To: Drives engineering
Subject: Kick-off, small AC gearmotor with offset shaft

Builders of conveyors, mixers and cam drives ask us for a small single-phase gearmotor that runs all day at nearly constant speed. We will build 8,000 a year on our own lines, beside our other motors and gearheads.

Ratings
- 115 V, 60 Hz, 50 W motor, continuous duty, indoors up to 40 °C.
- 8 N m at about 46 rpm, in either direction.
- 220 N belt pull on the shaft, 28 mm in front of the mounting face.
- It must start its rated load at 10 percent low mains.
- Belts jam. A jam must not break the drive, and it must protect itself from overheating.
- The load may coast when the power is off.

Fit
- The customer's panel is up to 6 mm thick. It has four clearance holes for 10-32 screws, driven from the front, on a 95.25 mm circle. The shaft passes through a 32 mm opening centred 20.3 mm from the circle's centre, midway between two screws.
- Pulleys have a 1/2 in bore, a 1/8 in square key to ASME B17.1 and a hub 25 mm long.
- Behind the panel there is room for a 120 mm circle about the centre of the screw circle, 200 mm deep. Leads and terminal box are extra.
- Mass at most 5 kg; one person holds it to the panel while driving the screws.
- Our optional terminal box takes two 8-32 screws, 12.6 mm apart across the motor and 25 mm along it.

Connection and use
- The host machine has a 1.25 A slow fuse, stop and reversing switches, and room for one more electrical component.
- Loose 18 AWG leads, at least 400 mm outside the motor, with an earth lead.
- IP20, any mounting position, no lubrication in service.

Processes and suppliers are open.

The designer's answer:

**What the shaft asks of the motor**

8 N m at 46 rpm is 39 W. A four-pole motor on 60 Hz turns a little below 1,800 rpm. At 1,660 rpm under load, 36 to 1 gives 46 rpm. The rotor must then deliver 8/36 = 0.22 N m plus losses. The worst steady load is a jam, when the motor pushes with its full breakdown torque, estimated at 0.73 N m on the rotor and 22 N m at the output.

**Parallel shafts, three small steps**

A worm gives 36 to 1 in one mesh, but it turns the motor sideways. This motor takes 118 mm from its front bearing to the end of its fan cover, so with a worm wheel beside it the 120 mm circle is overrun. A planetary train is coaxial and would need another mesh for the 20.3 mm offset.

Two spur stages of 6 to 1 save a shaft. Even with a 12-tooth, 0.7 module last pinion, the output wheel would reach 46 mm from the motor axis. A round case seal outside it would run into the panel screws, whose inner edges lie at 45 mm. Three stages of 10:40, 12:42 and 14:36 keep the output wheel within 37.2 mm, inside a round 76 mm case on the motor axis.

The first stage is helical, module 0.6 at 31°, because it runs fastest. The others are spur, modules 0.7 and 0.9. Pinions are shifted outward and wheels inward by the same amount, which keeps the pinions from undercut and the centres standard.

**Teeth that outlast a jam**

The last mesh carries 8 N m / 16.2 mm = 494 N. On a 12 mm face with a form factor of about 0.3, that is 494/(12 × 0.9 × 0.3) = 150 MPa at the root, and 420 MPa in a jam. Case-hardened 16MnCr5, whose core yields near 600 MPa, bears this, so no slip clutch is fitted.

A nylon first wheel would run more quietly. In a jam it sees 208 N on 8 mm of module 0.6, about 145 MPa, which is too much for nylon. It is toughened 42CrMo4 instead, and so is the rotor shaft, whose integral pinion is induction-hardened. Gears are hobbed, and the wheels are pressed on to their shafts.

**Needles, because the torque margin is thin**

When belt pull and tooth force point the same way, the output shaft's two bearings carry about 810 and 60 N. Plain bushes at a friction of 0.1 would lose 870 N × 6.35 mm × 0.1 = 0.55 N m there, 7 percent of the output. Drawn-cup needle bearings avoid most of this. I estimate 88 percent for the train, so rated load with seals and belt pull takes 0.27 N m of the motor's 0.29.

The output shaft is 12.7 mm, with a 13 mm wheel seat. The seat bends most when belt pull and tooth force point opposite ways, with 10 N m, or 46 MPa.

Needles dislike misalignment. Each shaft's pair stands 40 mm apart, one in the cover and one in the housing, in seats that face each other and can't be bored in one pass. Two 3 mm dowels therefore locate the cover. In each casting, dowel holes and seats are cut in one set-up, to positions of 0.015 and 0.02 mm, aiming at 0.03 mm of offset. With the dowels' play, the worst is about 0.05 mm.

**A motor that reverses with a switch**

A shaded-pole motor is simple but turns one way only. I choose a capacitor-run induction motor: two windings, with a 12.5 µF capacitor in the host's spare place. Swapping the auxiliary leads reverses it.

The stator has 108 sheets of 0.5 mm M400-50A, 80 mm outside and 45 mm in the bore, and the rotor has as many. With 104 sheets, 4 percent more turns and 12 µF, the motor would give about 49 W, 1 W too little. As built it gives about 49 × 108/104 = 50.9 W. The rotor runs with a 0.3 mm gap. Its cage is cast in A380, whose higher resistance helps starting at the price of slip. I estimate 0.44 N m at start, and 0.35 at 10 percent low mains, against 0.29 to break away.

The rotor runs in a 609 bearing in front, whose 9 mm bore passes over the 8.56 mm pinion, and a 608 behind. The pinion's thrust is 84 N × tan 31° = 50 N, and 125 N in a jam. A 150 N wave spring exceeds both.

**Holding steel in a hot aluminium frame**

Gear housing, cover, frame and rear shield are die-cast in A380 and machined at their seats, which suits 8,000 a year. In iron, the four would grow from about 0.9 to 2.4 kg and take the unit past 5 kg.

The frame is shrunk on to the stator with 0.09 mm. Tolerances can make that 0.14 mm. Taking the stack as rigid, the ring, away from its holes, then sees at most 71,000 × 0.14/80 = 124 MPa, and the alloy yields at 160. The frame grows off the steel as it warms, so a 2 mm spring pin also enters a notch in the sheets and takes the torque.

**Cooling both ways round**

A moulded glass-filled nylon fan with nine straight blades blows alike in both directions. A drawn steel shroud guides the air over the fins. Its inlet slots are 4 mm wide.

**Leads**

The four winding leads are spliced and laced to the end turns, which take any pull. With the earth lead they leave through a slit grommet. Earth has its own screw in the rear shield, and toothed washers bite through the paint there and at the shroud. Leads are cut 550 mm long. Each winding has a 130 °C protector in series.

**Order of assembly and service**

Three needle bearings and the input seal go into the housing, then the rotor with its bearings, the frame with the stator, and the rear shield. Four M4 × 80 bolts clamp these together. From the front come the first cluster, the second cluster and the output shaft, in that order, because each wheel overlaps the one before. Then follow 40 g of soft grease, the cover with its O-ring, and the output seal over a sleeve that covers the keyseat. Fan and shroud follow, and come off without opening the gears.

**Check against the brief**

- 8 N m at 46 rpm: to be tested; the estimate leaves only 0.02 N m to spare at the rotor.
- 50 W: to be tested; the estimate is 49 × 108/104 = 50.9 W.
- Start at low mains: 0.35 against 0.29 N m; to be tested.
- Reversing and coasting: met; there is no brake.
- Fuse: 0.99 A running and 2.5 A at start are estimates; to be tested on the 1.25 A slow fuse.
- Belt pull: shaft stress met; 46 MPa, tripled at the edge of the pressed wheel, is 138 against a fatigue strength of about 400; bearing life to be tested.
- Jam: teeth met by calculation at breakdown torque, 420 against 600 MPa; the shock of the stopping rotor, the wheels' press fits and the protectors' response to be tested. That shock must first be worked out from the rotor's inertia and the belt's stiffness; it may call for a slip clutch.
- Continuous duty at 40 °C: to be tested.
- Panel: met. The threads are 10-32 on 95.25 mm, and the boss is 27.8 mm in the 32 mm opening and 8 mm high for a 6 mm panel.
- Pulley: met. The shaft stands 30.5 mm clear of the boss for a 25 mm hub, with a 1/8 in key.
- Room: met, 107.6 mm across lugs and shroud screws, 176 mm deep, within 120 and 200.
- Mass: about 4 kg estimated; to be weighed.
- Terminal box: met, two blind 8-32 threads, 12.6 mm apart across and 25 mm along.
- Leads: met, 18 AWG with earth, about 490 mm outside against 400.
- IP20: met by the size of the openings, under 5 mm against 12.5.
- Any position, no lubrication: sealed and greased for life; grease life to be tested.

Weak spots: at the tightest shrink fit, 0.14 mm, the edges of holes in the frame yield: at the pin's hole, 3 × 124 = 372 MPa against 160, and still 240 at the nominal 0.09 mm. The fit and its tolerances must come down, or a strain sum and heat-cycled frames rule out cracks, before release. The cover screws stand too close to the lugs for a socket and are driven by a cross recess. Needle alignment rests on close tolerances in two castings; the tilt, 0.05 in 40 mm, must be checked against the bearings' limit.

design.py (build123d, millimetres) builds the pieces and their assembly, and ends with product, the parts list, where each made piece names the folder of its shop programs. Its other words: bodies: what moves as one, the first standing still; joins: how the copies of a body hold; joints: a tree, each at 0 in the pose drawn; flexible: thin and springy; couples: gears, screws, belts and cables; cables: drawn only; order: each copy with the way it comes from, and how far; show: about six seconds of the product at work; stands: false if it is held, hung or bolted down; mounted: what a wall, door or bench holds; carries: the load of its use; yearly: how many are made in a year; spec: the ratings, loads, sizes and flows of such a product; drives: what moves each axis; tools: tool points with their payload; tolerances: datums, sizes and fits that matter, by piece. Part 1 of 2:

FILE: design.py
"""Single-phase AC gearmotor, 115 V 60 Hz 50 W, with a three-stage 36:1 gearhead and an offset 1/2 in shaft.

Every piece is built along its own Z. In the motor's frame Z runs from the mounting face to the rear,
Y points to the output shaft and X to the lead exit.
"""
import functools
import math

from build123d import *


# ---- Shop allowances
STOCK = 0.5  # left on cast faces for machining
LEAD_IN = 0.4  # chamfer at the mouth of a seat and on a shaft's end
SEAL_LEAD = 1.1  # its length where a seal's lip goes over it: 20 degrees
DRAFT, CORE_DRAFT, PIN_DRAFT, MOULD_DRAFT = 1.5, 2, 3, 0.6
CAST_R, MOULD_R = 1, 0.8  # inside corners of castings and mouldings
DRILL_POINT, CENTRE_DEPTH = 140, 2

# ---- Lengths of the four castings and the shroud, and where each begins
COVER_T, HOUSING_L, FRAME_L = 10.5, 69.5, 38
SHIELD_L = 32
SHROUD_L, SHROUD_LAP = 59, 1
Z_HOUSING = COVER_T
Z_FRAME = Z_HOUSING + HOUSING_L
Z_SHIELD = Z_FRAME + FRAME_L
Z_SHROUD = Z_SHIELD - SHROUD_LAP

# ---- Gear train: pinion teeth, wheel teeth, normal module, helix, the pinion's shift, the wheel's width
STAGE_1 = dict(pinion=10, wheel=40, module=0.6, helix=31, shift=0.3, width=8)  # transverse module 0.7
STAGE_2 = dict(pinion=12, wheel=42, module=0.7, helix=0, shift=0.35, width=8)
STAGE_3 = dict(pinion=14, wheel=36, module=0.9, helix=0, shift=0.3, width=12)
PRESSURE_ANGLE, BACKLASH = 20, 0.04
OFFSET = 20.3  # rotor axis to output axis
FIRST_CLUSTER_ANGLE = 225


def polar(radius, angle):
    return (radius * math.cos(math.radians(angle)), radius * math.sin(math.radians(angle)))


def bearing_of(a, b):
    """The direction from point a to point b, in degrees."""
    return math.degrees(math.atan2(b[1] - a[1], b[0] - a[0]))


def centres(stage):
    return (gear(stage, "pinion")["pitch"] + gear(stage, "wheel")["pitch"]) / 2


def apex(a, from_a, b, from_b):
    """The point at these distances from a and b, to the left of the line between them."""
    span = math.dist(a, b)
    x, y = polar(from_a, bearing_of(a, b) + math.degrees(math.acos((from_a**2 + span**2 - from_b**2) / (2 * from_a * span))))
    return (a[0] + x, a[1] + y)


def gear(stage, which):
    """The hob's data for the pinion (right-handed, shifted out) or the wheel (left-handed, shifted in) of a stage."""
    sign = 1 if which == "pinion" else -1
    normal, teeth, shift = stage["module"], stage[which], sign * stage["shift"]
    pitch = normal * teeth / math.cos(math.radians(stage["helix"]))
    return dict(teeth=teeth, module=normal, shift=shift, helix=sign * stage["helix"], pitch=pitch,
                tip=pitch + 2 * normal * (1 + shift), root=pitch - 2 * normal * (1.25 - shift))


PINION_1, PINION_2, PINION_3 = (gear(stage, "pinion") for stage in (STAGE_1, STAGE_2, STAGE_3))
WHEEL_1, WHEEL_2, WHEEL_3 = (gear(stage, "wheel") for stage in (STAGE_1, STAGE_2, STAGE_3))
ROTOR_AT, OUTPUT_AT = (0, 0), (0, OFFSET)
FIRST_AT = polar(centres(STAGE_1), FIRST_CLUSTER_ANGLE)
SECOND_AT = apex(FIRST_AT, centres(STAGE_2), OUTPUT_AT, centres(STAGE_3))
CLUSTERS_AT = [FIRST_AT, SECOND_AT]

# ---- Needle bearings, thrust washers, seals and ball bearings (bore, outside, width)
SMALL_NEEDLE, LARGE_NEEDLE = (6, 10, 8), (12.7, 17.46, 7.94)  # drawn cups HK0608 and SCE85
CUP_PRESS, NEEDLE_PLAY = 0.02, 0.025  # a seat is this much under its cup, and the needles then stand this much over the size
SMALL_BORE, SMALL_SEAT, SMALL_L = SMALL_NEEDLE[0], SMALL_NEEDLE[1] - CUP_PRESS, SMALL_NEEDLE[2]
LARGE_BORE, LARGE_SEAT, LARGE_L = LARGE_NEEDLE[0], LARGE_NEEDLE[1] - CUP_PRESS, LARGE_NEEDLE[2]
JOURNAL_UNDER = 0.005  # h5
WASHER_T, END_PLAY = 0.5, 0.2
SMALL_SHIM, LARGE_SHIM = (4, 8, WASHER_T), (10, 16, WASHER_T)  # DIN 988; a shaft's end runs on it
SMALL_RECESS, LARGE_RECESS = SMALL_SHIM[1] + 0.1, LARGE_SHIM[1] + 0.1  # in a seat's floor, where the cup shuts the shim in
OUTPUT_WASHER = (12.8, 22.2, WASHER_T)  # on the shaft, between the output wheel and the cover
INPUT_SEAL, OUTPUT_SEAL = (9, 16, 4), (12.7, 22.2, 6.35)
FRONT_BEARING, REAR_BEARING = (9, 24, 7), (8, 22, 7)
BEARING_PRESS, BEARING_SLIP = 0.005, 0.01  # k5 on the shaft, H7 in the shields
FRONT_SEAT, REAR_SEAT = FRONT_BEARING[1] + BEARING_SLIP, REAR_BEARING[1] + BEARING_SLIP

# ---- Face cover
FLANGE_SIDE, FLANGE_T = 86.5, 4
PLATE_SIDE, FACE_Z = 83.6, 1.2
MOUNT_CIRCLE, LUG_D = 95.25, 12
MOUNT_THREAD = dict(d=4.83, pitch=0.794, drill=4.05)  # 10-32 UNF on a 3.75 in circle
LUGS_AT = [polar(MOUNT_CIRCLE / 2, 45 + 90 * k) for k in range(4)]
FACE_SCREW_R, FACE_SCREW_OFF = 44.4, 12.7  # each screw stands this many degrees beside its lug
FACE_SCREW_ANGLES = [45 - FACE_SCREW_OFF + 90 * k for k in range(4)]
FACE_SCREWS_AT = [polar(FACE_SCREW_R, a) for a in FACE_SCREW_ANGLES]
FACE_THREAD = dict(d=3.5, pitch=0.794, drill=2.7, depth=10.5, drilled=13.5)  # 6-32 UNC
FACE_SCREW_L, FACE_SCREW_CLEAR = 12.7, 3.8
SCALLOP_D, SCALLOP_FLARE = 9.6, 12
BOSS_D, BOSS_H = 27.8, 8
PAD_D, PAD_H, FACE_EDGE_R = 14, 1, 0.6
SPARE_PAD_AT = (0, -17.5)  # a plain pad, with no bearing behind it
COVER_WALL, PILOT_H, PILOT_WALL, PILOT_PLAY = 4, 2, 3, 0.08
SMALL_BOSS_D, LARGE_BOSS_D = 16, 23.5
SHAFT_CLEAR, SEAL_DEPTH = 13.5, 6.8
O_RING = (77, 1.5)  # stretched 1 % on to the groove's inner wall, where it clings
GROOVE_IN, GROOVE_OUT, GROOVE_DEPTH = 77.8, 81.8, 1.15
DOWEL_D, DOWEL_L, DOWEL_R, DOWEL_ANGLES = 3, 12, 33.5, (10, -90)
DOWEL_BOSS_D, DOWEL_PRESSED, DOWEL_DRILLED, DOWEL_SLIP, DOWEL_TIGHT, DOWEL_DRILL = 8, 7, 7.8, 3.02, 2.98, 2.8
DOWEL_POSITION, SEAT_POSITION = 0.015, 0.02  # the zones of the cover's dowels and of the needle bearings' seats
DOWELS_AT = [polar(DOWEL_R, a) for a in DOWEL_ANGLES]
FRONT_THRUST = COVER_T + PILOT_H

# ---- Gear housing, from its front face
BARREL_D, BARREL_L, BARREL_DRAFT = 83.8, 29, 0.8
FLARE_END, RING_END, RING_D = 38.5, 40.5, 101.4
FLARE_ROOT_R, FLARE_CREST_R = 0.9, 2
RIB_W = 8.4
CASE_D, CASE_DEPTH, CASE_DRAFT = 76, 35, 1.3
WHEEL_ROOM_D, WHEEL_ROOM_DEPTH = 35.2, 16  # milled into the cast wall, 0.8 clear of the output wheel's tips
SMALL_PAD_D, LARGE_PAD_D = 15, 21  # round the needle bearings' seats
CASE_WALL, THRUST_PAD_H, BOSS_FLOOR, RIB_CORE_D = 3.5, 1, 3, 6
PINION_ROOM_D, PINION_HOLE_D = 18.5, 10
FLUTE_FROM, FLUTE_R, FLUTE_W, FLUTE_PIN_D, FLUTE_ANGLE = 39.5, 41, 5.4, 3.4, 30  # cores behind the screw ribs
SEAL_FLOOR, BEARING_FLOOR = 41.5, 47.5
BEARING_BOSS_WALL, RELIEF_STEP, RELIEF_DEPTH = 3.5, 4, 1
REAR_THRUST = Z_HOUSING + CASE_DEPTH - THRUST_PAD_H

# ---- Fins, shared by gear housing, frame and rear shield
FIN_PITCH, FIN_W, BOLT_FIN_W, FIN_DRAFT = 15, 4.8, 9, 0.9
FIN_ANGLES = range(2 * FIN_PITCH, 360 - FIN_PITCH, FIN_PITCH)
FIN_ROOT_D, FIN_EDGE_R, FIN_ROOT_R = 90, 1.3, 1
LEAD_PAD_W = 32.5
FRAME_D = 100.8
ROOM_D, CHANNEL_W, CHANNEL_X = 82.2, 18, 45  # the end turns' room in housing and shield, and its channel under the pad
SPIGOT_D, FRONT_SPIGOT_L, REAR_SPIGOT_L = 83.5, 10.5, 7.5
STACK_STOP = 2  # a lip in the front spigot, this long, stops the stator
PAD_CORE_X, PAD_CORE_W, PAD_CORE_L, PAD_CORE_DEPTH = 45.5, 4.4, 5.5, 15
LAND_L = 2  # the frame's rear end is turned to the shroud's seat over this length
FRONT_CLOCK_AT, REAR_CLOCK_AT = (44, -12.3), (44, 12.3)  # a dowel in each face of the frame clocks housing and shield
CLOCK_CLEAR, CLOCK_DEPTH = 3.2, 6
SPIGOT_PLAY = 0.13  # as turned; the stack swells the spigots, and 0.04 is left
FRONT_RABBET_L, REAR_RABBET_L = FRONT_SPIGOT_L + 0.5, REAR_SPIGOT_L + 0.5
BOLT_R, BOLT_ANGLES, BOLT_L, BOLT_CLEAR = 45.5, (45, 135, 225, 315), 80, 4.5
BOLTS_AT = [polar(BOLT_R, a) for a in BOLT_ANGLES]
BOLT_THREAD = dict(d=4, pitch=0.7, drill=3.3, depth=12.5, drilled=15)
LOCK_WASHER = (4.1, 7, 1.2)
SHROUD_WASHER, EARTH_WASHER = (3.2, 6, 0.4), (4.3, 8, 0.5)  # their teeth bite through the coat
BOX_HOLES = [(6.3, 4.5), (-6.3, 29.5)]  # y and z of the terminal box's holes in the frame's pad
BOX_THREAD = dict(d=4.17, pitch=0.794, drill=3.4, depth=6.5, drilled=8)  # 8-32 UNC, blind

# ---- Rear shield and shroud
SHROUD_D, SHROUD_R = 102, 10
SHROUD_T = 1.2
SHIELD_D = SHROUD_D - 2 * SHROUD_T - 0.4  # the shroud's seat, with room for the coat
SHIELD_WALL, SCREW_FIN_W, SEAT_L = 4, 7, 22
SHROUD_SCREW_ANGLES, SHROUD_SCREW_Z, SHROUD_SCREW_L, SHROUD_SCREW_CLEAR = (60, 120, 240, 300), 9, 6, 3.4
SHROUD_THREAD = dict(d=3, pitch=0.5, drill=2.5, depth=5.5, drilled=6.5)
LEAD_EXIT_Z, LEAD_NOTCH_W, GROMMET_FACE_W, GROMMET_FACE_X = 13, 12, 16, 47.3
NOTCH_W, NOTCH_L, NOTCH_R = 20, 24, 2
VENT_COUNT, VENT_W, VENT_FROM, VENT_TO, VENT_INNER_R, VENT_INNER_COUNT = 18, 4, 19, 38, 11, 10
REAR_POCKET_MOUTH, REAR_POCKET_FLOOR, REAR_SHAFT_CLEAR = 19, 28.5, 10
EARTH_R, EARTH_ANGLE, EARTH_BOSS_D, EARTH_BOSS_Z, EARTH_SCREW_L = 19.5, -90, 10, 27, 6
EARTH_AT = polar(EARTH_R, EARTH_ANGLE)
EARTH_THREAD = dict(d=4, pitch=0.7, drill=3.3)
PLATE_T, PLATE_SPAN, PLATE_L, PLATE_Z = 0.2, 76, 32, 133.5  # the nameplate; its span is in degrees

# ---- Stator
LAM_T, LAM_COUNT, STATOR_D, STATOR_BORE, STATOR_PRESS = 0.5, 108, 80, 45, 0.09
STATOR_BAND = 0.05  # plus or minus, on the sheets' outside diameter
KEY_NOTCH_W, KEY_NOTCH_R, KEY_NOTCH_ANGLE = 2.4, 39, 45  # clocks the stack in the winder and in the press, and takes the stator pin
STACK_L = LAM_T * LAM_COUNT
Z_STACK = Z_FRAME - FRONT_SPIGOT_L + STACK_STOP
# A hot frame grows off the stack. A spring pin through the fin opposite the pad then holds it by the notch
STATOR_PIN_D, STATOR_PIN_L, STATOR_PIN_WALL, STATOR_PIN_TIP_R, STATOR_PIN_ANGLE = 2, 12, 0.4, 38.3, 180
TURNED_SHEETS, STATOR_PIN_PLAY = 24, 1  # the first sheets lie half a turn round, and close the notch this far ahead of the pin
Z_STATOR_PIN = Z_STACK + TURNED_SHEETS * LAM_T + STATOR_PIN_PLAY + STATOR_PIN_D / 2
SHEET_ANGLES = [STATOR_PIN_ANGLE - KEY_NOTCH_ANGLE + (180 if k < TURNED_SHEETS else 0) for k in range(LAM_COUNT)]
SLOTS, TOOTH_W, SLOT_MOUTH, SLOT_TOP, SLOT_BOTTOM = 24, 2.6, 1.8, 23.5, 34.5
SLOT_PITCH = 360 / SLOTS
SLOT_CENTRE = (SLOT_BOTTOM + TOOTH_W / 2) / (1 + math.sin(math.radians(SLOT_PITCH / 2)))  # of its round bottom
SLOT_R = SLOT_BOTTOM - SLOT_CENTRE
FILM_T, LINER_OUT = 0.25, 2  # the polyester film of liners and phase separators; liners and wedges stand this far out of the stack
WEDGE_T, LAP, FOLD_R = 0.35, 2.7, 0.4  # wedges and slot separators are of thicker film; their legs lap the liner
POLES, LAYER_R = 4, 29.55  # the main winding lies outside this radius, the auxiliary winding inside
COIL_IN, COIL_OUT, COIL_GAP, COIL_CLEAR, COIL_H = 24.1, 35, 0.3, 4, 14
SEPARATOR_SPAN, SEPARATOR_H = 358, COIL_H - LINER_OUT
SEPARATOR_X = LAYER_R - FILM_T  # a slot separator's back, just inside the phase separators, which it laps at both ends
SPLICE_D, SPLICE_L, SPLICE_R, SPLICE_ANGLE = 3.6, 11, 36.8, 70
PROTECTOR, PROTECTOR_ANGLES = (5.4, 13.5, 2.4), (162, 212)  # on the main and on the auxiliary winding
MAIN_R, AUXILIARY_R = (LAYER_R + COIL_OUT) / 2, (COIL_IN + LAYER_R) / 2
Z_STACK_END = Z_STACK + STACK_L
SPLICE_Z = (Z_STACK_END + 5, Z_STACK_END + 9)

# ---- Rotor
AIR_GAP, BARS, SKEW = 0.3, 34, SLOT_PITCH
ROTOR_D = STATOR_BORE - 2 * AIR_GAP
SKIM, BRIDGE = 0.3, 0.25  # taken off the cast core's radius, and the iron that is then left over a bar
BAR_FOOT_W, BAR_HEAD_W, BAR_FROM = 1, 2.1, 14.6  # tapered bars of 12 mm2 between parallel teeth, sized for the alloy's 23 % IACS
BAR_TO = ROTOR_D / 2 - BRIDGE - BAR_HEAD_W / 2
END_RING_IN, END_RING_OUT, END_RING_H = 27, 44.2, 5  # the rotor is balanced by drilling into them
CORE_BORE, CORE_PRESS, CORE_SHOULDER_D = 12, 0.05, 13.5
PINION_1_L, NECK_D, CLIP_GROOVE_D, CLIP_T, CLIP_D = 9, 5.7, 7, 0.9, 14
FAN_SHAFT_D, FAN_FLAT, FAN_PRESS, SHAFT_END_Z = 7.9, 3, 0.08, 171
WAVE_IN, WAVE_T, WAVE_FITTED, WAVES = 16.5, 0.66, 2.1, 3  # 150 N, three times the pinion's thrust
WAVE_OUT = REAR_SEAT + 0.04  # its open turns spring against the pocket's wall, and keep it there

# ---- Fan
Z_FAN, FAN_D, FAN_DISC_D, FAN_WALL = 156.5, 88, 76, 2
BLADES, BLADE_T, BLADE_H, BLADE_FROM = 9, 1.7, 15, 13
HUB_D, HUB_L, HUB_SLIT_W, HUB_SLIT_L, CLAMP_T, CLAMP_W = 12.5, 14, 1.5, 6, 0.8, 5
FAN_SEAT_L, FAN_MOUTH_D, CLAMP_GRIP = 8, 8.4, 0.5
Z_FAN_SEAT = Z_FAN + HUB_L - FAN_SEAT_L  # the flat's shoulder stops the fan here

# ---- Output shaft and key
SHAFT_D, SHAFT_OUT = LARGE_BORE - JOURNAL_UNDER, 38.5
KEY_W, KEY_L, KEY_FROM_END = 3.18, 19, 1  # 1/8 in square key, ASME B17.1
KEYSEAT_FLOOR = 4.55  # from the axis, ASME B17.1
KEYSEAT_W = KEY_W - 0.02
OUTPUT_SEAT, OUTPUT_BODY = 13, 14

# ---- Cluster shafts and wheels
FIRST_SEAT, SECOND_SEAT, SECOND_BODY = 7, 10, 8
WHEEL_PRESS = 0.03  # before knurling
PINION_2_L, PINION_3_L = 9.5, 13
JOURNAL_L = SMALL_L + WASHER_T
Z_GEARS = FRONT_THRUST + WASHER_T + END_PLAY / 2
GEARS_L = REAR_THRUST - FRONT_THRUST - 2 * WASHER_T - END_PLAY  # between the shoulders of a gear shaft
Z_WHEEL_2 = Z_GEARS + PINION_3_L
Z_WHEEL_1 = Z_WHEEL_2 + STAGE_2["width"] + 1
Z_ROTOR = Z_WHEEL_1 - 0.3
Z_FRONT_BEARING = Z_HOUSING + BEARING_FLOOR
Z_REAR_BEARING = Z_SHIELD + REAR_POCKET_FLOOR - WAVE_FITTED - REAR_BEARING[2]

ROLL = 45
AXIS_HEIGHT = 53.8


# ======== Sketches and features that several pieces use
def tan(degrees):
    return math.tan(math.radians(degrees))


def half_section(points):
    """A closed outline of (radius, z) points, to be revolved about Z."""
    with BuildSketch(Plane.XZ) as section:
        with BuildLine():
            Polyline(*points, close=True)
        make_face()
    return section.sketch


def hole(d, mouth, floor, lead=0.0, point=False):
    """The room of a hole along Z, with its lead-in and, if it is drilled blind, the drill's point."""
    way = math.copysign(1, floor - mouth)
    tip = floor + way * point * d / 2 / tan(DRILL_POINT / 2)
    rim = [(d / 2 + lead, mouth), (d / 2, mouth + way * lead)] if lead else [(d / 2, mouth)]
    with BuildPart() as room:
        revolve(half_section([(0, mouth), *rim, (d / 2, floor), (0, tip)]), Axis.Z)
    return room.part


def needle_seat(seat, length, recess, mouth, way):
    """A blind seat whose floor stops the cup; the thrust shim lies in a recess under the cup's lip"""
    with BuildPart() as room:
        add(hole(seat, mouth, mouth + way * length, LEAD_IN))
        add(hole(recess, mouth, mouth + way * (length + WASHER_T)))
    return room.part


def centre_hole(end, way):
    with BuildPart() as room:
        revolve(half_section([(0, end), (CENTRE_DEPTH * tan(30), end), (0, end + way * CENTRE_DEPTH)]), Axis.Z)
    return room.part


def tapped_hole(thread, mouth, way):
    with BuildPart() as room:
        add(hole(thread["d"], mouth, mouth + way * thread["depth"]))
        add(hole(thread["drill"], mouth, mouth + way * thread["drilled"], point=True))
    return room.part


def cone(d, base, top, angle, root=0.0, tip=0.0):
    """A cast boss or core pin: d across at its base, narrowing toward its top, with a fillet at its root or a radius at its tip."""
    way, r, small = math.copysign(1, top - base), d / 2, d / 2 - abs(top - base) * tan(angle)
    foot = [(r + root, base), (r, base, 0.95 * root)] if root else [(r, base)]
    under = [(0, base - way * root), (r + root, base - way * root)] if root else [(0, base)]
    with BuildPart() as boss:
        revolve(Plane.XZ * round_corners([*under, *foot, (small, top, tip) if tip else (small, top), (0, top)]), Axis.Z)
    return boss.part


def drafted(outline, base, top, angle, tip=0.0):
    """The outline, at its size at z = base, narrowing toward z = top, where its edge may have a radius."""
    with BuildPart() as prism:
        extrude(outline.moved(Pos(0, 0, base)), amount=top - base, dir=(0, 0, 1))
        draft([f for f in prism.faces() if abs(f.normal_at().Z) < 0.5], Plane((0, 0, base), z_dir=(0, 0, top - base)), angle)
        if tip:
            fillet(prism.edges().group_by(Axis.Z)[-1 if top > base else 0], tip)
    return prism.part


def round_corners(points):
    """A closed outline of (x, y) or (x, y, corner radius) points."""
    with BuildSketch() as outline:
        with BuildLine():
            Polyline(*[p[:2] for p in points], close=True)
        make_face()
        for x, y, radius in (p for p in points if len(p) > 2):
            fillet(outline.vertices().sort_by_distance((x, y, 0))[0], radius)
    return outline.sketch


def at_radius(vertices, radius):
    return [v for v in vertices if abs(math.hypot(v.X, v.Y) - radius) < 0.01]


def finned_outline(crest_d, screw_fins=()):
    """The motor's section: fins at an even pitch, wide ones for the through bolts, and the smooth pad on the lead side."""
    with BuildSketch() as outline:
        Rectangle(crest_d, LEAD_PAD_W, align=(Align.MIN, Align.CENTER))
        for angle in FIN_ANGLES:
            width = BOLT_FIN_W if angle in BOLT_ANGLES else SCREW_FIN_W if angle in screw_fins else FIN_W
            Rectangle(crest_d, width, rotation=angle, align=(Align.MIN, Align.CENTER))
        Circle(FIN_ROOT_D / 2)
        Circle(crest_d / 2, mode=Mode.INTERSECT)
        fillet(at_radius(outline.vertices(), FIN_ROOT_D / 2), FIN_ROOT_R)
        fillet([v for v in at_radius(outline.vertices(), crest_d / 2) if abs(v.Y) > 0.01], FIN_EDGE_R)
    return outline.sketch


def lead_notch(width):
    """A U about the leads' way out, open along +X as far as the shield's joint face"""
    with BuildSketch() as outline:
        Circle(width / 2)
        Rectangle(LEAD_EXIT_Z, width, align=(Align.MIN, Align.CENTER))
    return outline.sketch


def room_outline():
    """The inside of housing and shield: round, with a channel that cores out the pad."""
    with BuildSketch() as outline:
        Circle(ROOM_D / 2)
        Rectangle(CHANNEL_X, CHANNEL_W, align=(Align.MIN, Align.CENTER))
        fillet([v for v in outline.vertices() if v.X > 0], 2)
    return outline.sketch


def tooth_outline(g):
    """An involute gear's section, a tooth on +X."""
    beta = math.radians(g["helix"])
    alpha = math.atan(tan(PRESSURE_ANGLE) / math.cos(beta))
    base, root, tip = g["pitch"] / 2 * math.cos(alpha), g["root"] / 2, g["tip"] / 2
    thickness = g["module"] * (math.pi / 2 + 2 * g["shift"] * tan(PRESSURE_ANGLE)) / math.cos(beta) - BACKLASH

    def half_angle(r):
        roll = math.acos(min(base / r, 1))
        return math.degrees(thickness / g["pitch"] + math.tan(alpha) - alpha - math.tan(roll) + roll)

    start, step = max(base, root), 360 / g["teeth"]
    radii = [start + (tip - start) * (k / 4) ** 1.5 for k in range(5)]
    edges = []
    for middle in (k * step for k in range(g["teeth"])):
        for side in (-1, 1):
            flank = [Vector(polar(r, middle + side * half_angle(r))) for r in radii]
            edges.append(Edge.make_spline(flank))
            if root < start:
                edges.append(Edge.make_line(polar(root, middle + side * half_angle(start)), flank[0]))
        edges.append(Edge.make_three_point_arc(*(polar(tip, middle + k * half_angle(tip)) for k in (-1, 0, 1))))
        edges.append(Edge.make_three_point_arc(*(polar(root, middle + a) for a in (half_angle(start), step / 2, step - half_angle(start)))))
    return Face(Wire(edges))


def twist(g, length):
    """Degrees by which a helical tooth turns over this length."""
    return math.degrees(length * tan(g["helix"]) / (g["pitch"] / 2))


def teeth(g, start, length):
    section = tooth_outline(g).moved(Pos(0, 0, start))
    if g["helix"]:
        return Solid.extrude_linear_with_rotation(section, (0, 0, start), (0, 0, length), twist(g, length))
    return Solid.extrude(section, (0, 0, length))


def stepped(start, steps, lead=LEAD_IN):
    """A shaft's (radius, z) profile from steps of (diameter, end), with a chamfer on each end; the first is lead long."""
    points = []
    for d, end in steps:
        points += [(d / 2, start), (d / 2, end)]
        start = end
    (r0, z0), (r1, z1) = points[0], points[-1]
    return [(0, z0), (r0 - LEAD_IN, z0), (r0, z0 + lead), *points[1:-1], (r1, z1 - LEAD_IN), (r1 - LEAD_IN, z1), (0, z1)]


def radial(angle, z):
    """A place whose Z points outward from the motor's axis."""
    return Rot(0, 0, angle) * Pos(0, 0, z) * Rot(0, 90, 0)


def ring(bore, outside, width):
    with BuildPart() as part:
        with BuildSketch():
            Circle(outside / 2)
            Circle(bore / 2, mode=Mode.SUBTRACT)
        extrude(amount=width)
    return part.part


# ======== Castings
def flange_outline():
    """A square whose corners run round a face screw, the lug and the spare screw place."""
    side, corner = FLANGE_SIDE / 2, MOUNT_CIRCLE / 2 / math.sqrt(2)
    lug_r, ear_r = LUG_D / 2 + 0.2, side - FACE_SCREWS_AT[0][0]
    ear = FACE_SCREWS_AT[0]
    normal = bearing_of(ear, (corner, corner)) - math.degrees(math.acos((ear_r - lug_r) / math.dist(ear, (corner, corner))))
    on_ear, on_lug = Vector(ear) + polar(ear_r, normal), Vector(corner, corner) + polar(lug_r, normal)
    with BuildSketch() as outline:
        with BuildLine():
            RadiusArc((side, ear[1]), on_ear, -ear_r)
            Line(on_ear, on_lug)
            RadiusArc(on_lug, (on_lug.Y, on_lug.X), -lug_r)
            Line((on_lug.Y, on_lug.X), (on_ear.Y, on_ear.X))
            RadiusArc((on_ear.Y, on_ear.X), (ear[1], side), -ear_r)
            Line((ear[1], side), (-ear[1], side))
            mirror(about=Plane.YZ)
            mirror(about=Plane.XZ)
            Line((side, -ear[1]), (side, ear[1]))
            Line((-side, -ear[1]), (-side, ear[1]))
        make_face()
    return outline.sketch


def plate_outline():
    """The raised face: a square with a scallop at each side of each corner, which ends in a neck under the lug."""
    corner = MOUNT_CIRCLE / 2 / math.sqrt(2)
    with BuildSketch() as outline:
        Rectangle(PLATE_SIDE, PLATE_SIDE)
        with Locations(*[(x * PLATE_SIDE / 2, y * PLATE_SIDE / 2) for x in (-1, 1) for y in (-1, 1)]):
            Rectangle(2 * (PLATE_SIDE / 2 - corner), 2 * (PLATE_SIDE / 2 - FACE_SCREWS_AT[0][1]), mode=Mode.SUBTRACT)
            Rectangle(2 * (PLATE_SIDE / 2 - FACE_SCREWS_AT[0][1]), 2 * (PLATE_SIDE / 2 - corner), mode=Mode.SUBTRACT)
        for quarter in range(0, 360, 90):
            for side in (-1, 1):
                with Locations(Pos(polar(FACE_SCREW_R, quarter + side * (45 - FACE_SCREW_OFF))) * Rot(0, 0, quarter - side * SCALLOP_FLARE)):
                    SlotCenterPoint((SCALLOP_D, 0), (0, 0), SCALLOP_D, mode=Mode.SUBTRACT)
        fillet([v for v in outline.vertices() if abs(max(abs(v.X), abs(v.Y)) - PLATE_SIDE / 2) < 0.01], 1.5)
    return outline.sketch


@functools.cache
def face_cover_casting():
    back, shelf = COVER_T + STOCK, COVER_T - FLANGE_T
    top, floor = FRONT_THRUST + STOCK, FACE_Z + COVER_WALL
    with BuildPart() as cover:
        add(drafted(flange_outline(), back, shelf, DRAFT))
        add(drafted(plate_outline(), shelf, FACE_Z, DRAFT, FACE_EDGE_R))
        with Locations(*LUGS_AT):
            add(cone(LUG_D, shelf, -STOCK, DRAFT))
            add(cone(MOUNT_THREAD["drill"] - STOCK, -STOCK, shelf + 2, PIN_DRAFT), mode=Mode.SUBTRACT)
        with Locations(OUTPUT_AT):
            add(cone(BOSS_D, FACE_Z, -BOSS_H, DRAFT, CAST_R, 0.5))
        with Locations(*CLUSTERS_AT, SPARE_PAD_AT):
            add(cone(PAD_D, FACE_Z, FACE_Z - PAD_H, 10))
        # Pilot, cored back and the bosses in it
        add(cone(CASE_D + 2 * STOCK, back, top, DRAFT))
        add(cone(CASE_D - 2 * PILOT_WALL, top, floor, PIN_DRAFT, tip=CAST_R), mode=Mode.SUBTRACT)
        with Locations(OUTPUT_AT):
            add(cone(LARGE_BOSS_D, floor, top, PIN_DRAFT, CAST_R))
            add(cone(LARGE_SEAT - 2 * STOCK, top, FRONT_THRUST - LARGE_L + STOCK, CORE_DRAFT), mode=Mode.SUBTRACT)
            add(cone(SHAFT_CLEAR - 2 * STOCK, FRONT_THRUST - LARGE_L + STOCK, 0, CORE_DRAFT), mode=Mode.SUBTRACT)
            add(cone(OUTPUT_SEAL[1] - 2 * STOCK, -BOSS_H, SEAL_DEPTH - BOSS_H - STOCK, PIN_DRAFT), mode=Mode.SUBTRACT)
        with Locations(*CLUSTERS_AT):
            add(cone(SMALL_BOSS_D, floor, top, PIN_DRAFT, CAST_R))
            add(cone(SMALL_SEAT - 2 * STOCK, top, FRONT_THRUST - SMALL_L + STOCK, PIN_DRAFT), mode=Mode.SUBTRACT)
        with Locations(*DOWELS_AT):
            add(cone(DOWEL_BOSS_D, floor, top, PIN_DRAFT))
        # The O-ring's groove is cast, except under the gate
        with BuildSketch(mode=Mode.PRIVATE) as groove:
            SlotArc(Edge.make_circle((GROOVE_IN + GROOVE_OUT) / 4, start_angle=-164, end_angle=164), (GROOVE_OUT - GROOVE_IN) / 2 - STOCK)
        add(drafted(groove.sketch, back, COVER_T - GROOVE_DEPTH + STOCK / 2, 2 * PIN_DRAFT), mode=Mode.SUBTRACT)
    return cover.part


def make_face_cover():
    pilot_r, reach = (CASE_D - PILOT_PLAY) / 2, MOUNT_CIRCLE
    with BuildPart() as cover:
        add(face_cover_casting())
        # Joint face, O-ring groove, pilot and thrust faces
        revolve(half_section([
            (0, FRONT_THRUST), (pilot_r - LEAD_IN, FRONT_THRUST), (pilot_r, FRONT_THRUST - LEAD_IN), (pilot_r, COVER_T),
            (GROOVE_IN / 2, COVER_T), (GROOVE_IN / 2, COVER_T - GROOVE_DEPTH), (GROOVE_OUT / 2, COVER_T - GROOVE_DEPTH), (GROOVE_OUT / 2, COVER_T),
            (reach, COVER_T), (reach, 2 * COVER_T), (0, 2 * COVER_T)]), Axis.Z, mode=Mode.SUBTRACT)
        # Mounting faces and their 10-32 threads
        with Locations(*LUGS_AT):
            add(hole(LUG_D + 2, 0, -1), mode=Mode.SUBTRACT)
            add(hole(MOUNT_THREAD["d"], 0, COVER_T), mode=Mode.SUBTRACT)
        with Locations(*FACE_SCREWS_AT):
            add(hole(FACE_SCREW_CLEAR, COVER_T, 0), mode=Mode.SUBTRACT)
        # Seats of the seal, the needle bearings and the dowels
        with Locations(OUTPUT_AT):
            add(hole(OUTPUT_SEAL[1], -BOSS_H, SEAL_DEPTH - BOSS_H, LEAD_IN), mode=Mode.SUBTRACT)
            add(hole(LARGE_SEAT, FRONT_THRUST, FRONT_THRUST - LARGE_L, LEAD_IN), mode=Mode.SUBTRACT)
            add(hole(SHAFT_CLEAR, FRONT_THRUST, -BOSS_H), mode=Mode.SUBTRACT)
        with Locations(*CLUSTERS_AT):
            add(needle_seat(SMALL_SEAT, SMALL_L, SMALL_RECESS, FRONT_THRUST, -1), mode=Mode.SUBTRACT)
        with Locations(*DOWELS_AT):
            add(hole(DOWEL_SLIP, FRONT_THRUST, FRONT_THRUST - DOWEL_PRESSED, LEAD_IN), mode=Mode.SUBTRACT)
            add(hole(DOWEL_DRILL, FRONT_THRUST, FRONT_THRUST - DOWEL_DRILLED, point=True), mode=Mode.SUBTRACT)
    return cover.part


def barrel_outline(grow):
    """The gear barrel with a rib for each face screw, this much larger all round than at its front."""
    with BuildSketch() as outline:
        Circle(BARREL_D / 2 + grow)
        for angle in FACE_SCREW_ANGLES:
            SlotCenterPoint(polar(FACE_SCREW_R - RIB_W / 2, angle), polar(FACE_SCREW_R, angle), RIB_W + 2 * grow)
        fillet([v for v in at_radius(outline.vertices(), BARREL_D / 2 + grow) if abs(v.Y) > 0.01], 1)
    return outline.sketch


@functools.cache
def gear_housing_casting():
    front, back, motor_floor = -STOCK, HOUSING_L + STOCK, CASE_DEPTH + CASE_WALL
    thrust, boss_top = CASE_DEPTH - THRUST_PAD_H, BEARING_FLOOR + FRONT_BEARING[2]
    flare_r = BARREL_D / 2 + BARREL_L * tan(BARREL_DRAFT)
    with BuildPart() as housing:
        add(drafted(barrel_outline(FLARE_END * tan(BARREL_DRAFT)), FLARE_END, front, BARREL_DRAFT))
        revolve(Plane.XZ * round_corners([(0, BARREL_L - 1), (flare_r - 1, BARREL_L - 1), (RING_D / 2, FLARE_END, FLARE_CREST_R), (RING_D / 2, RING_END), (0, RING_END)]), Axis.Z)
        fillet([e for e in housing.edges(Select.NEW) if e.center().Z < FLARE_END - 0.5], FLARE_ROOT_R)
        add(drafted(finned_outline(RING_D), RING_END, back, FIN_DRAFT))
        # Gear case, with bearing pads and dowel ribs
        add(cone(CASE_D - STOCK, front, CASE_DEPTH, CASE_DRAFT, tip=CAST_R), mode=Mode.SUBTRACT)
        with Locations(OUTPUT_AT):
            add(cone(LARGE_PAD_D, CASE_DEPTH, thrust - STOCK, 10))
        with Locations(*CLUSTERS_AT):
            add(cone(SMALL_PAD_D, CASE_DEPTH, thrust - STOCK, 10))
        for angle in DOWEL_ANGLES:
            with BuildSketch(mode=Mode.PRIVATE) as rib:
                SlotCenterPoint(polar(DOWEL_R + 1, angle), polar(DOWEL_R, angle), DOWEL_BOSS_D + 1.5)
            add(drafted(rib.sketch, CASE_DEPTH, PILOT_H + STOCK, DRAFT))
        # Motor side, with the bosses of the rotor bearing and the needle bearings
        add(drafted(room_outline(), back, motor_floor, DRAFT, CAST_R), mode=Mode.SUBTRACT)
        with BuildSketch(mode=Mode.PRIVATE) as flute:
            SlotCenterPoint((FLUTE_FROM, 0), (FLUTE_R, 0), FLUTE_W)
        with PolarLocations(0, len(FACE_SCREWS_AT), FLUTE_ANGLE):
            add(drafted(flute.sketch, back, motor_floor, DRAFT), mode=Mode.SUBTRACT)
        with PolarLocations(FLUTE_R, len(FACE_SCREWS_AT), FLUTE_ANGLE):
            add(cone(FLUTE_PIN_D, motor_floor, BARREL_L, PIN_DRAFT), mode=Mode.SUBTRACT)
        add(cone(FRONT_BEARING[1] + 2 * BEARING_BOSS_WALL + 1, motor_floor, boss_top, CORE_DRAFT, CAST_R), rotation=(0, 0, 90))
        with Locations(OUTPUT_AT):
            add(cone(LARGE_BOSS_D, motor_floor, thrust + LARGE_L + BOSS_FLOOR, PIN_DRAFT, CAST_R, CAST_R))
            add(cone(LARGE_SEAT - 2 * STOCK, thrust - STOCK, thrust + LARGE_L - STOCK, CORE_DRAFT), mode=Mode.SUBTRACT)
        with Locations(*CLUSTERS_AT):
            add(cone(SMALL_BOSS_D, motor_floor, thrust + SMALL_L + BOSS_FLOOR, PIN_DRAFT, CAST_R, CAST_R))
            add(cone(SMALL_SEAT - 2 * STOCK, thrust - STOCK, thrust + SMALL_L - STOCK, PIN_DRAFT), mode=Mode.SUBTRACT)
        with Locations(*DOWELS_AT):
            add(cone(RIB_CORE_D, motor_floor, CASE_DEPTH / 2, CORE_DRAFT, tip=CAST_R), mode=Mode.SUBTRACT)
        add(cone(PINION_ROOM_D, CASE_DEPTH, motor_floor, 2 * PIN_DRAFT, tip=CAST_R), mode=Mode.SUBTRACT)
        add(cone(FRONT_BEARING[1] - 2 * STOCK, boss_top, BEARING_FLOOR + STOCK, PIN_DRAFT), mode=Mode.SUBTRACT)
        add(cone(INPUT_SEAL[1] - 2 * STOCK, BEARING_FLOOR + STOCK, SEAL_FLOOR + STOCK, PIN_DRAFT), mode=Mode.SUBTRACT)
    return housing.part


def make_gear_housing():
    thrust, rib_top = CASE_DEPTH - THRUST_PAD_H, PILOT_H + STOCK
    with BuildPart() as housing:
        add(gear_housing_casting())
        split(bisect_by=Plane.XY, keep=Keep.TOP)
        split(bisect_by=Plane.XY.offset(HOUSING_L), keep=Keep.BOTTOM)
        # Gear side: the cover's seat, the output wheel's room, bearing seats, dowel holes and threads
        add(hole(CASE_D, 0, rib_top - 0.1, LEAD_IN), mode=Mode.SUBTRACT)
        with Locations(OUTPUT_AT):
            add(hole(WHEEL_ROOM_D, 0, WHEEL_ROOM_DEPTH), mode=Mode.SUBTRACT)
            add(hole(LARGE_PAD_D + 1, thrust, thrust - 1), mode=Mode.SUBTRACT)
            add(needle_seat(LARGE_SEAT, LARGE_L, LARGE_RECESS, thrust, 1), mode=Mode.SUBTRACT)
        with Locations(*CLUSTERS_AT):
            add(hole(SMALL_PAD_D + 1, thrust, thrust - 1), mode=Mode.SUBTRACT)
            add(needle_seat(SMALL_SEAT, SMALL_L, SMALL_RECESS, thrust, 1), mode=Mode.SUBTRACT)
        with Locations(*DOWELS_AT):
            add(hole(DOWEL_TIGHT, rib_top, rib_top + DOWEL_PRESSED, LEAD_IN), mode=Mode.SUBTRACT)
            add(hole(DOWEL_DRILL, rib_top, rib_top + DOWEL_DRILLED, point=True), mode=Mode.SUBTRACT)
        with Locations(*FACE_SCREWS_AT):
            add(tapped_hole(FACE_THREAD, 0, 1), mode=Mode.SUBTRACT)
        # Motor side: the frame's rabbet and dowel, bearing seat, seal seat and the through bolts' threads
        add(hole(SPIGOT_D, HOUSING_L, HOUSING_L - FRONT_RABBET_L, LEAD_IN), mode=Mode.SUBTRACT)
        add(hole(FRONT_SEAT, BEARING_FLOOR + FRONT_BEARING[2], BEARING_FLOOR, LEAD_IN), mode=Mode.SUBTRACT)
        add(hole(FRONT_BEARING[1] - RELIEF_STEP, BEARING_FLOOR, BEARING_FLOOR - RELIEF_DEPTH), mode=Mode.SUBTRACT)
        add(hole(INPUT_SEAL[1], BEARING_FLOOR - RELIEF_DEPTH, SEAL_FLOOR, LEAD_IN), mode=Mode.SUBTRACT)
        add(hole(PINION_HOLE_D, SEAL_FLOOR, CASE_DEPTH), mode=Mode.SUBTRACT)
        with Locations(*BOLTS_AT):
            add(tapped_hole(BOLT_THREAD, HOUSING_L, -1), mode=Mode.SUBTRACT)
        with Locations(FRONT_CLOCK_AT):
            add(hole(CLOCK_CLEAR, HOUSING_L, HOUSING_L - CLOCK_DEPTH, LEAD_IN, point=True), mode=Mode.SUBTRACT)
    return housing.part


@functools.cache
def motor_frame_casting():
    """An unbroken ring, which the shrink fit loads evenly; the pad is cored outside it."""
    front, back = -FRONT_SPIGOT_L - STOCK, FRAME_L + REAR_SPIGOT_L + STOCK
    with BuildPart() as frame:
        add(drafted(finned_outline(FRAME_D), -STOCK, FRAME_L + STOCK, FIN_DRAFT))
        # A spigot at each end, and one core from the rear, whose taper leaves the stator's stop
        add(cone(SPIGOT_D + 3 * STOCK, -STOCK, front, CORE_DRAFT))
        add(cone(SPIGOT_D + 3 * STOCK, FRAME_L + STOCK, back, CORE_DRAFT))
        add(cone(STATOR_D - STOCK, back, front, CASE_DRAFT), mode=Mode.SUBTRACT)
        # Two cores from each face pass beside the dowel and the box's thread
        for face, way in ((-STOCK, 1), (FRAME_L + STOCK, -1)):
            with BuildSketch(mode=Mode.PRIVATE) as core:
                SlotCenterPoint((PAD_CORE_X, -way * PAD_CORE_L / 2), (PAD_CORE_X, 0), PAD_CORE_W)
            add(drafted(core.sketch, face, face + way * PAD_CORE_DEPTH, CORE_DRAFT), mode=Mode.SUBTRACT)
            with Locations(polar(PAD_CORE_X, way * FIN_PITCH)):
                add(cone(PAD_CORE_W, face, face + way * PAD_CORE_DEPTH, CORE_DRAFT, tip=CAST_R), mode=Mode.SUBTRACT)
    return frame.part


def make_motor_frame():
    spigot, seat, front, back = (SPIGOT_D - SPIGOT_PLAY) / 2, SHIELD_D / 2, -FRONT_SPIGOT_L, FRAME_L + REAR_SPIGOT_L
    with BuildPart() as frame:
        add(motor_frame_casting())
        # Turned: spigots, joint faces, the land under the shroud's rim, and the stator's bore down to its stop
        revolve(half_section([
            (0, front), (spigot - LEAD_IN, front), (spigot, front + LEAD_IN), (spigot, 0), (FRAME_D, 0),
            (FRAME_D, FRAME_L - LAND_L), (seat, FRAME_L - LAND_L), (seat, FRAME_L - LEAD_IN), (seat - LEAD_IN, FRAME_L),
            (spigot, FRAME_L), (spigot, back - LEAD_IN), (spigot - LEAD_IN, back), (0, back)]), Axis.Z, mode=Mode.INTERSECT)
        add(hole(STATOR_D, back, front + STACK_STOP, LEAD_IN), mode=Mode.SUBTRACT)
        with Locations(*BOLTS_AT):
            add(hole(BOLT_CLEAR, 0, FRAME_L), mode=Mode.SUBTRACT)
        with Locations(FRONT_CLOCK_AT):
            add(hole(DOWEL_TIGHT, 0, DOWEL_PRESSED, LEAD_IN, point=True), mode=Mode.SUBTRACT)
        with Locations(REAR_CLOCK_AT):
            add(hole(DOWEL_TIGHT, FRAME_L, FRAME_L - DOWEL_PRESSED, LEAD_IN, point=True), mode=Mode.SUBTRACT)
        with Locations(*[Pos(0, y, 0) * radial(0, z) for y, z in BOX_HOLES]):
            add(tapped_hole(BOX_THREAD, FRAME_D / 2, -1), mode=Mode.SUBTRACT)
        # Hole for the stator pin
        with Locations(radial(STATOR_PIN_ANGLE, Z_STATOR_PIN - Z_FRAME)):
            add(hole(STATOR_PIN_D, FRAME_D / 2, STATOR_PIN_TIP_R), mode=Mode.SUBTRACT)
    return frame.part


@functools.cache
def rear_shield_casting():
    """All of it lies under the shroud"""
    floor = SHIELD_L - SHIELD_WALL
    with BuildPart() as shield:
        add(drafted(finned_outline(SHIELD_D + 2.4 * STOCK, SHROUD_SCREW_ANGLES), -STOCK, SHIELD_L, FIN_DRAFT))
        revolve(half_section([(SHIELD_D / 2 + 1, SEAT_L - 1), (SHIELD_D / 2 - 0.4, SEAT_L), (SHIELD_D / 2 - 0.6, SHIELD_L), (SHIELD_D / 2 + 1, SHIELD_L)]), Axis.Z, mode=Mode.SUBTRACT)
        add(drafted(room_outline(), -STOCK, floor, DRAFT, CAST_R), mode=Mode.SUBTRACT)
        add(cone(REAR_BEARING[1] + 2 * BEARING_BOSS_WALL + 1, floor, REAR_POCKET_MOUTH, PIN_DRAFT, CAST_R))
        add(cone(REAR_BEARING[1] - 2 * STOCK, REAR_POCKET_MOUTH, REAR_POCKET_FLOOR - STOCK, CORE_DRAFT), mode=Mode.SUBTRACT)
        with Locations(EARTH_AT):
            add(cone(EARTH_BOSS_D, floor, EARTH_BOSS_Z, 10))
    return shield.part


def make_rear_shield():
    with BuildPart() as shield:
        add(rear_shield_casting())
        # Turned: joint face, the shroud's seat, rabbet and bearing pocket
        add(hole(SHIELD_D, 0, SHIELD_L), mode=Mode.INTERSECT)
        add(hole(SPIGOT_D, 0, REAR_RABBET_L, LEAD_IN), mode=Mode.SUBTRACT)
        add(hole(REAR_SEAT, REAR_POCKET_MOUTH, REAR_POCKET_FLOOR, LEAD_IN), mode=Mode.SUBTRACT)
        add(hole(REAR_SHAFT_CLEAR, REAR_POCKET_FLOOR, SHIELD_L), mode=Mode.SUBTRACT)
        with Locations(*BOLTS_AT):
            add(hole(BOLT_CLEAR, 0, SHIELD_L), mode=Mode.SUBTRACT)
        with Locations(EARTH_AT):
            add(hole(EARTH_THREAD["d"], EARTH_BOSS_Z, SHIELD_L), mode=Mode.SUBTRACT)
        with Locations(*[radial(a, SHROUD_SCREW_Z) for a in SHROUD_SCREW_ANGLES]):
            add(tapped_hole(SHROUD_THREAD, SHIELD_D / 2, -1), mode=Mode.SUBTRACT)
        with Locations(REAR_CLOCK_AT):
            add(hole(CLOCK_CLEAR, 0, CLOCK_DEPTH, LEAD_IN, point=True), mode=Mode.SUBTRACT)
        # The notch is open to the joint face, so that the shield comes straight down over the stator's leads
        for width, floor in ((GROMMET_FACE_W, GROMMET_FACE_X), (LEAD_NOTCH_W, CHANNEL_X - 2)):
            extrude(radial(0, LEAD_EXIT_Z) * Pos(0, 0, floor) * lead_notch(width), amount=SHIELD_D / 2 - floor, mode=Mode.SUBTRACT)
    return shield.part


# ======== Shroud, fan and nameplate
def shroud_cup(inset, rim=0.0):
    """The solid within the shroud's outside (inset 0) or inside (inset one thickness)."""
    with BuildPart() as cup:
        with Locations((0, 0, rim)):
            Cylinder(SHROUD_D / 2 - inset, SHROUD_L - inset - rim, align=(Align.CENTER, Align.CENTER, Align.MIN))
        fillet(cup.edges().sort_by(Axis.Z)[-1], SHROUD_R - inset)
    return cup.part


NOTCH = [(-NOTCH_W / 2, 0), (NOTCH_W / 2, 0), (NOTCH_W / 2, NOTCH_L, NOTCH_R), (-NOTCH_W / 2, NOTCH_L, NOTCH_R)]
VENT_SLOTS = [(polar(VENT_FROM, a), polar(VENT_TO, a)) for a in range(0, 360, 360 // VENT_COUNT)]
VENT_HOLES = [(0, 0), *(polar(VENT_INNER_R, a) for a in range(0, 360, 360 // VENT_INNER_COUNT))]


def make_fan_shroud():
    with BuildPart() as shroud:
        add(shroud_cup(0))
        add(shroud_cup(SHROUD_T), mode=Mode.SUBTRACT)
        # Air inlet: 4 mm slots, 4.5 from the blades (ISO 13857 asks 2)
        with BuildSketch(Plane.XY.offset(SHROUD_L)):
            with PolarLocations((VENT_FROM + VENT_TO) / 2, VENT_COUNT):
                SlotCenterToCenter(VENT_TO - VENT_FROM, VENT_W)
            with Locations(*VENT_HOLES):
                Circle(VENT_W / 2)
        extrude(amount=-2 * SHROUD_T, mode=Mode.SUBTRACT)
        # Notch that passes the leads
        with BuildSketch(Plane.YZ):
            add(round_corners(NOTCH))
        extrude(amount=SHROUD_D, mode=Mode.SUBTRACT)
        with Locations(*[radial(a, SHROUD_LAP + SHROUD_SCREW_Z) for a in SHROUD_SCREW_ANGLES]):
            add(hole(SHROUD_SCREW_CLEAR, SHROUD_D, ROOM_D / 2), mode=Mode.SUBTRACT)
    return shroud.part


def fan_bore():
    """A lead-in, then a seat that is tight on the shaft and its flat"""
    with BuildPart() as bore:
        with BuildSketch():
            Circle((FAN_SHAFT_D - FAN_PRESS) / 2)
            with Locations((FAN_FLAT - FAN_PRESS / 2, 0)):
                Rectangle(HUB_D, HUB_D, align=(Align.MIN, Align.CENTER), mode=Mode.SUBTRACT)
        extrude(amount=HUB_L)
        add(cone(FAN_MOUTH_D, 0, HUB_L - FAN_SEAT_L, CORE_DRAFT))
    return bore.part

def make_fan():
    """Straight radial blades, which blow alike in both directions of rotation"""
    with BuildPart() as fan:
        add(cone(FAN_DISC_D, 0, FAN_WALL, 1))
        add(cone(HUB_D, FAN_WALL, HUB_L, MOULD_DRAFT, MOULD_R))
        with BuildSketch(mode=Mode.PRIVATE) as blade:
            with Locations(((BLADE_FROM + FAN_D / 2) / 2, 0)):
                SlotOverall(FAN_D / 2 - BLADE_FROM, BLADE_T)
        with PolarLocations(0, BLADES):
            add(drafted(blade.sketch, 0, BLADE_H, MOULD_DRAFT))
        add(fan_bore(), mode=Mode.SUBTRACT)
        # The slit lets the clamp ring close the hub
        with BuildSketch(mode=Mode.PRIVATE) as slit:
            Rectangle(HUB_SLIT_W, HUB_D + 2)
        add(drafted(slit.sketch, HUB_L, HUB_L - HUB_SLIT_L, 1), mode=Mode.SUBTRACT)
    return fan.part


def make_nameplate():
    """Foil, bent to the shroud; it starts on +X."""
    with BuildPart() as plate:
        r = SHROUD_D / 2
        revolve(half_section([(r, 0), (r + PLATE_T, 0), (r + PLATE_T, PLATE_L), (r, PLATE_L)]), Axis.Z, PLATE_SPAN)
    return plate.part


# ======== Stator: laminations, insulation and windings
def slot_half_width(x, inset=0.0):
    """Half a slot's width at this distance from the axis; the teeth between the slots have parallel sides."""
    return x * tan(SLOT_PITCH / 2) - (TOOTH_W / 2 + inset) / math.cos(math.radians(SLOT_PITCH / 2))


def slot_outline(top, inset=0.0):
    """The slot on +X from this distance outward, this much smaller all round."""
    corner = (top, slot_half_width(top, inset))
    tangent = Vector(SLOT_CENTRE, 0) + polar(SLOT_R - inset, 90 + SLOT_PITCH / 2)
    with BuildSketch() as outline:
        with BuildLine():
            Polyline(tangent, corner, (top, -corner[1]), (tangent.X, -tangent.Y))
            ThreePointArc((tangent.X, -tangent.Y), (SLOT_BOTTOM - inset, 0), tangent)
        make_face()
    return outline.sketch


SLOT_ANGLES = [(k + 0.5) * SLOT_PITCH for k in range(SLOTS)]
SHARED_SLOTS = range(1, SLOTS, 3)  # both windings lie in these


def make_stator_lamination():
    with BuildPart() as lamination:
        with BuildSketch():
            Circle((STATOR_D + STATOR_PRESS) / 2)
            SlotCenterPoint(polar(STATOR_D / 2, KEY_NOTCH_ANGLE), polar(KEY_NOTCH_R, KEY_NOTCH_ANGLE), KEY_NOTCH_W, mode=Mode.SUBTRACT)
            Circle(STATOR_BORE / 2, mode=Mode.SUBTRACT)
            with PolarLocations(0, SLOTS, start_angle=SLOT_ANGLES[0]):
                add(slot_outline(SLOT_TOP), mode=Mode.SUBTRACT)
                Rectangle(SLOT_CENTRE, SLOT_MOUTH, align=(Align.MIN, Align.CENTER), mode=Mode.SUBTRACT)
        extrude(amount=LAM_T)
    return lamination.part


def slot_band(start, end, inset, start_r=None, end_r=None):
    """The part of the slot on +X between two distances from the axis, this much narrower on each side; its corners may be round."""
    a, b = ([(x, side * slot_half_width(x, inset), *([r] if r else [])) for side in (-1, 1)] for x, r in ((start, start_r), (end, end_r)))
    return round_corners([*a, *reversed(b)] if end < start else [*reversed(a), *b])


def make_slot_liner():
    """Drawn in the slot on +X; its legs run up under the tooth tips."""
    with BuildPart() as liner:
        with BuildSketch():
            add(slot_outline(SLOT_TOP))
            add(slot_outline(SLOT_TOP - FILM_T, FILM_T), mode=Mode.SUBTRACT)
        extrude(amount=STACK_L + 2 * LINER_OUT)
    return liner.part


def film_channel(back, way, length):
    """A folded strip across the slot on +X, whose legs lie on the liner and point outward (way 1) or to the bore (-1)."""
    with BuildPart() as channel:
        with BuildSketch():
            add(slot_band(back, back + way * LAP, FILM_T, FOLD_R + WEDGE_T))
            add(slot_band(back + way * WEDGE_T, back + way * (LAP + WEDGE_T), FILM_T + WEDGE_T, FOLD_R), mode=Mode.SUBTRACT)
        extrude(amount=length)
    return channel.part


def make_slot_wedge():
    """A cap over the winding: the way from the wire to the iron leads round its legs."""
    return film_channel(SLOT_TOP, 1, STACK_L + 2 * LINER_OUT)


def make_slot_separator():
    """Parts the two windings where they share a slot."""
    return film_channel(SEPARATOR_X, -1, STACK_L + 2 * COIL_CLEAR)


def make_phase_separator():
    with BuildPart() as strip:
        inner, outer = LAYER_R - FILM_T / 2, LAYER_R + FILM_T / 2
        revolve(half_section([(inner, 0), (outer, 0), (outer, SEPARATOR_H), (inner, SEPARATOR_H)]), Axis.Z, SEPARATOR_SPAN)
    return strip.part


COIL_PLAY = 0.02
IN_LINER, IN_CHANNEL = FILM_T + COIL_PLAY, FILM_T + WEDGE_T + COIL_PLAY  # from the slot's wall to a coil


def pole_group(inner, outer, layer):
    """Two concentric coils about +X, whose end turns lie between these radii. The wide coil fills its slots; the narrow one has this layer of them."""
    with BuildSketch() as whole:
        add(slot_band(COIL_IN + 0.1, LAYER_R, IN_CHANNEL))
        add(slot_outline(SLOT_TOP + LAP + 0.1, IN_LINER))
    span = 2.5 * SLOT_PITCH + 5.5
    with BuildPart() as end_turns:
        revolve(half_section([(inner, COIL_CLEAR), (outer, COIL_CLEAR), (outer, COIL_H), (inner, COIL_H)]).rotate(Axis.Z, -span), Axis.Z, 2 * span)
        fillet(end_turns.edges().filter_by(GeomType.LINE).group_by(Axis.Z)[-1], 6)
        fillet([e for e in end_turns.edges() if e.geom_type != GeomType.LINE and e.center().Z > COIL_CLEAR + 1 or e.length > 3 and abs((e @ 0 - e @ 1).Z) > 3], 1.8)
    with BuildPart() as coils:
        for side in (-1, 1):
            extrude(whole.sketch.rotate(Axis.Z, side * 2.5 * SLOT_PITCH), amount=STACK_L / 2 + LINER_OUT, both=True)
            for slots in (1.5, 2.5):
                extrude(layer.rotate(Axis.Z, side * slots * SLOT_PITCH), amount=STACK_L / 2 + COIL_CLEAR + 1.5, both=True)
        add(end_turns.part.moved(Pos(0, 0, STACK_L / 2)))
        add(end_turns.part.moved(Rot(180, 0, 0) * Pos(0, 0, STACK_L / 2)))
    return coils.part


def make_main_coil():
    return pole_group(LAYER_R + COIL_GAP / 2, COIL_OUT, slot_outline(LAYER_R + COIL_GAP / 2 + 0.05, IN_LINER))


def make_auxiliary_coil():
    return pole_group(COIL_IN, LAYER_R - COIL_GAP / 2, slot_band(COIL_IN + 0.1, SEPARATOR_X - WEDGE_T - COIL_PLAY, IN_CHANNEL, end_r=FOLD_R))


# ======== Rotor
def bar_outline():
    foot_r, head_r = BAR_FOOT_W / 2, BAR_HEAD_W / 2
    normal = 90 + math.degrees(math.asin((head_r - foot_r) / (BAR_TO - BAR_FROM)))
    foot, head = Vector(BAR_FROM, 0) + polar(foot_r, normal), Vector(BAR_TO, 0) + polar(head_r, normal)
    with BuildSketch() as bar:
        with BuildLine():
            Line(foot, head)
            ThreePointArc(head, (BAR_TO + head_r, 0), (head.X, -head.Y))
            Line((head.X, -head.Y), (foot.X, -foot.Y))
            ThreePointArc((foot.X, -foot.Y), (BAR_FROM - foot_r, 0), foot)
        make_face()
    return bar.sketch


def make_rotor_lamination():
    with BuildPart() as lamination:
        with BuildSketch():
            Circle(ROTOR_D / 2)
            Circle(CORE_BORE / 2, mode=Mode.SUBTRACT)
            with PolarLocations(0, BARS):
                add(bar_outline(), mode=Mode.SUBTRACT)
        extrude(amount=LAM_T)
    return lamination.part


def end_ring(face, way):
    inner, outer, lean = END_RING_IN / 2, END_RING_OUT / 2, END_RING_H * tan(2 * PIN_DRAFT)
    with BuildPart() as part:
        revolve(half_section([(inner, face), (outer, face), (outer - lean, face + way * END_RING_H), (inner + lean, face + way * END_RING_H)]), Axis.Z)
    return part.part


def make_rotor_cage():
    """Skewed bars and both end rings, cast in one through the stack."""
    with BuildPart() as cage:
        add([end_ring(0, -1), end_ring(STACK_L, 1)])
        with PolarLocations(0, BARS):
            add(Solid.extrude_linear_with_rotation(bar_outline().face(), (0, 0, 0), (0, 0, STACK_L), SKEW))
    return cage.part


# The rotor shaft from its pinion's end: (diameter, where the step ends)
TRACK_Z = Z_HOUSING + SEAL_FLOOR - Z_ROTOR
CLIP_Z = Z_FRONT_BEARING - Z_ROTOR - CLIP_T - 0.05
ROTOR_STEPS = [
    (PINION_1["tip"], PINION_1_L),
    (NECK_D, TRACK_Z - 0.5),  # the hob runs out here
    (FRONT_BEARING[0] + BEARING_PRESS, Z_FRONT_BEARING + FRONT_BEARING[2] - Z_ROTOR),
    (CORE_SHOULDER_D, Z_STACK - Z_ROTOR),  # stops the front bearing and the core
    (CORE_BORE + CORE_PRESS, Z_STACK + STACK_L - Z_ROTOR),  # knurled
    (CORE_BORE - 0.2, Z_REAR_BEARING - Z_ROTOR),
    (REAR_BEARING[0] + BEARING_PRESS, Z_REAR_BEARING + REAR_BEARING[2] + 1 - Z_ROTOR),
    (FAN_SHAFT_D, SHAFT_END_Z - Z_ROTOR)]


def make_rotor_shaft():
    track_r, track = ROTOR_STEPS[2][0] / 2, ROTOR_STEPS[1][1]
    with BuildPart() as shaft:
        revolve(half_section(stepped(0, [(NECK_D, track), *ROTOR_STEPS[2:]])), Axis.Z)
        lead_in = [(track_r - LEAD_IN, track), (CORE_BORE, track), (CORE_BORE, track + SEAL_LEAD), (track_r, track + SEAL_LEAD)]
        revolve(half_section(lead_in), Axis.Z, mode=Mode.SUBTRACT)  # leads the seal's lip on
        add(teeth(PINION_1, 0, PINION_1_L))
        add(centre_hole(ROTOR_STEPS[-1][1], -1), mode=Mode.SUBTRACT)
        with Locations((0, 0, CLIP_Z)):
            add(ring(CLIP_GROOVE_D, CLIP_D, CLIP_T + 0.05), mode=Mode.SUBTRACT)
        with Locations((FAN_FLAT, 0, Z_FAN_SEAT - Z_ROTOR)):
            Box(CORE_BORE, CORE_BORE, SHAFT_END_Z - Z_FAN_SEAT, align=(Align.MIN, Align.CENTER, Align.MIN), mode=Mode.SUBTRACT)
    return shaft.part


# ======== Gear train; each shaft's origin is its front shoulder
JOURNAL_D = SMALL_BORE - JOURNAL_UNDER
FIRST_WHEEL_Z = Z_WHEEL_1 - Z_GEARS
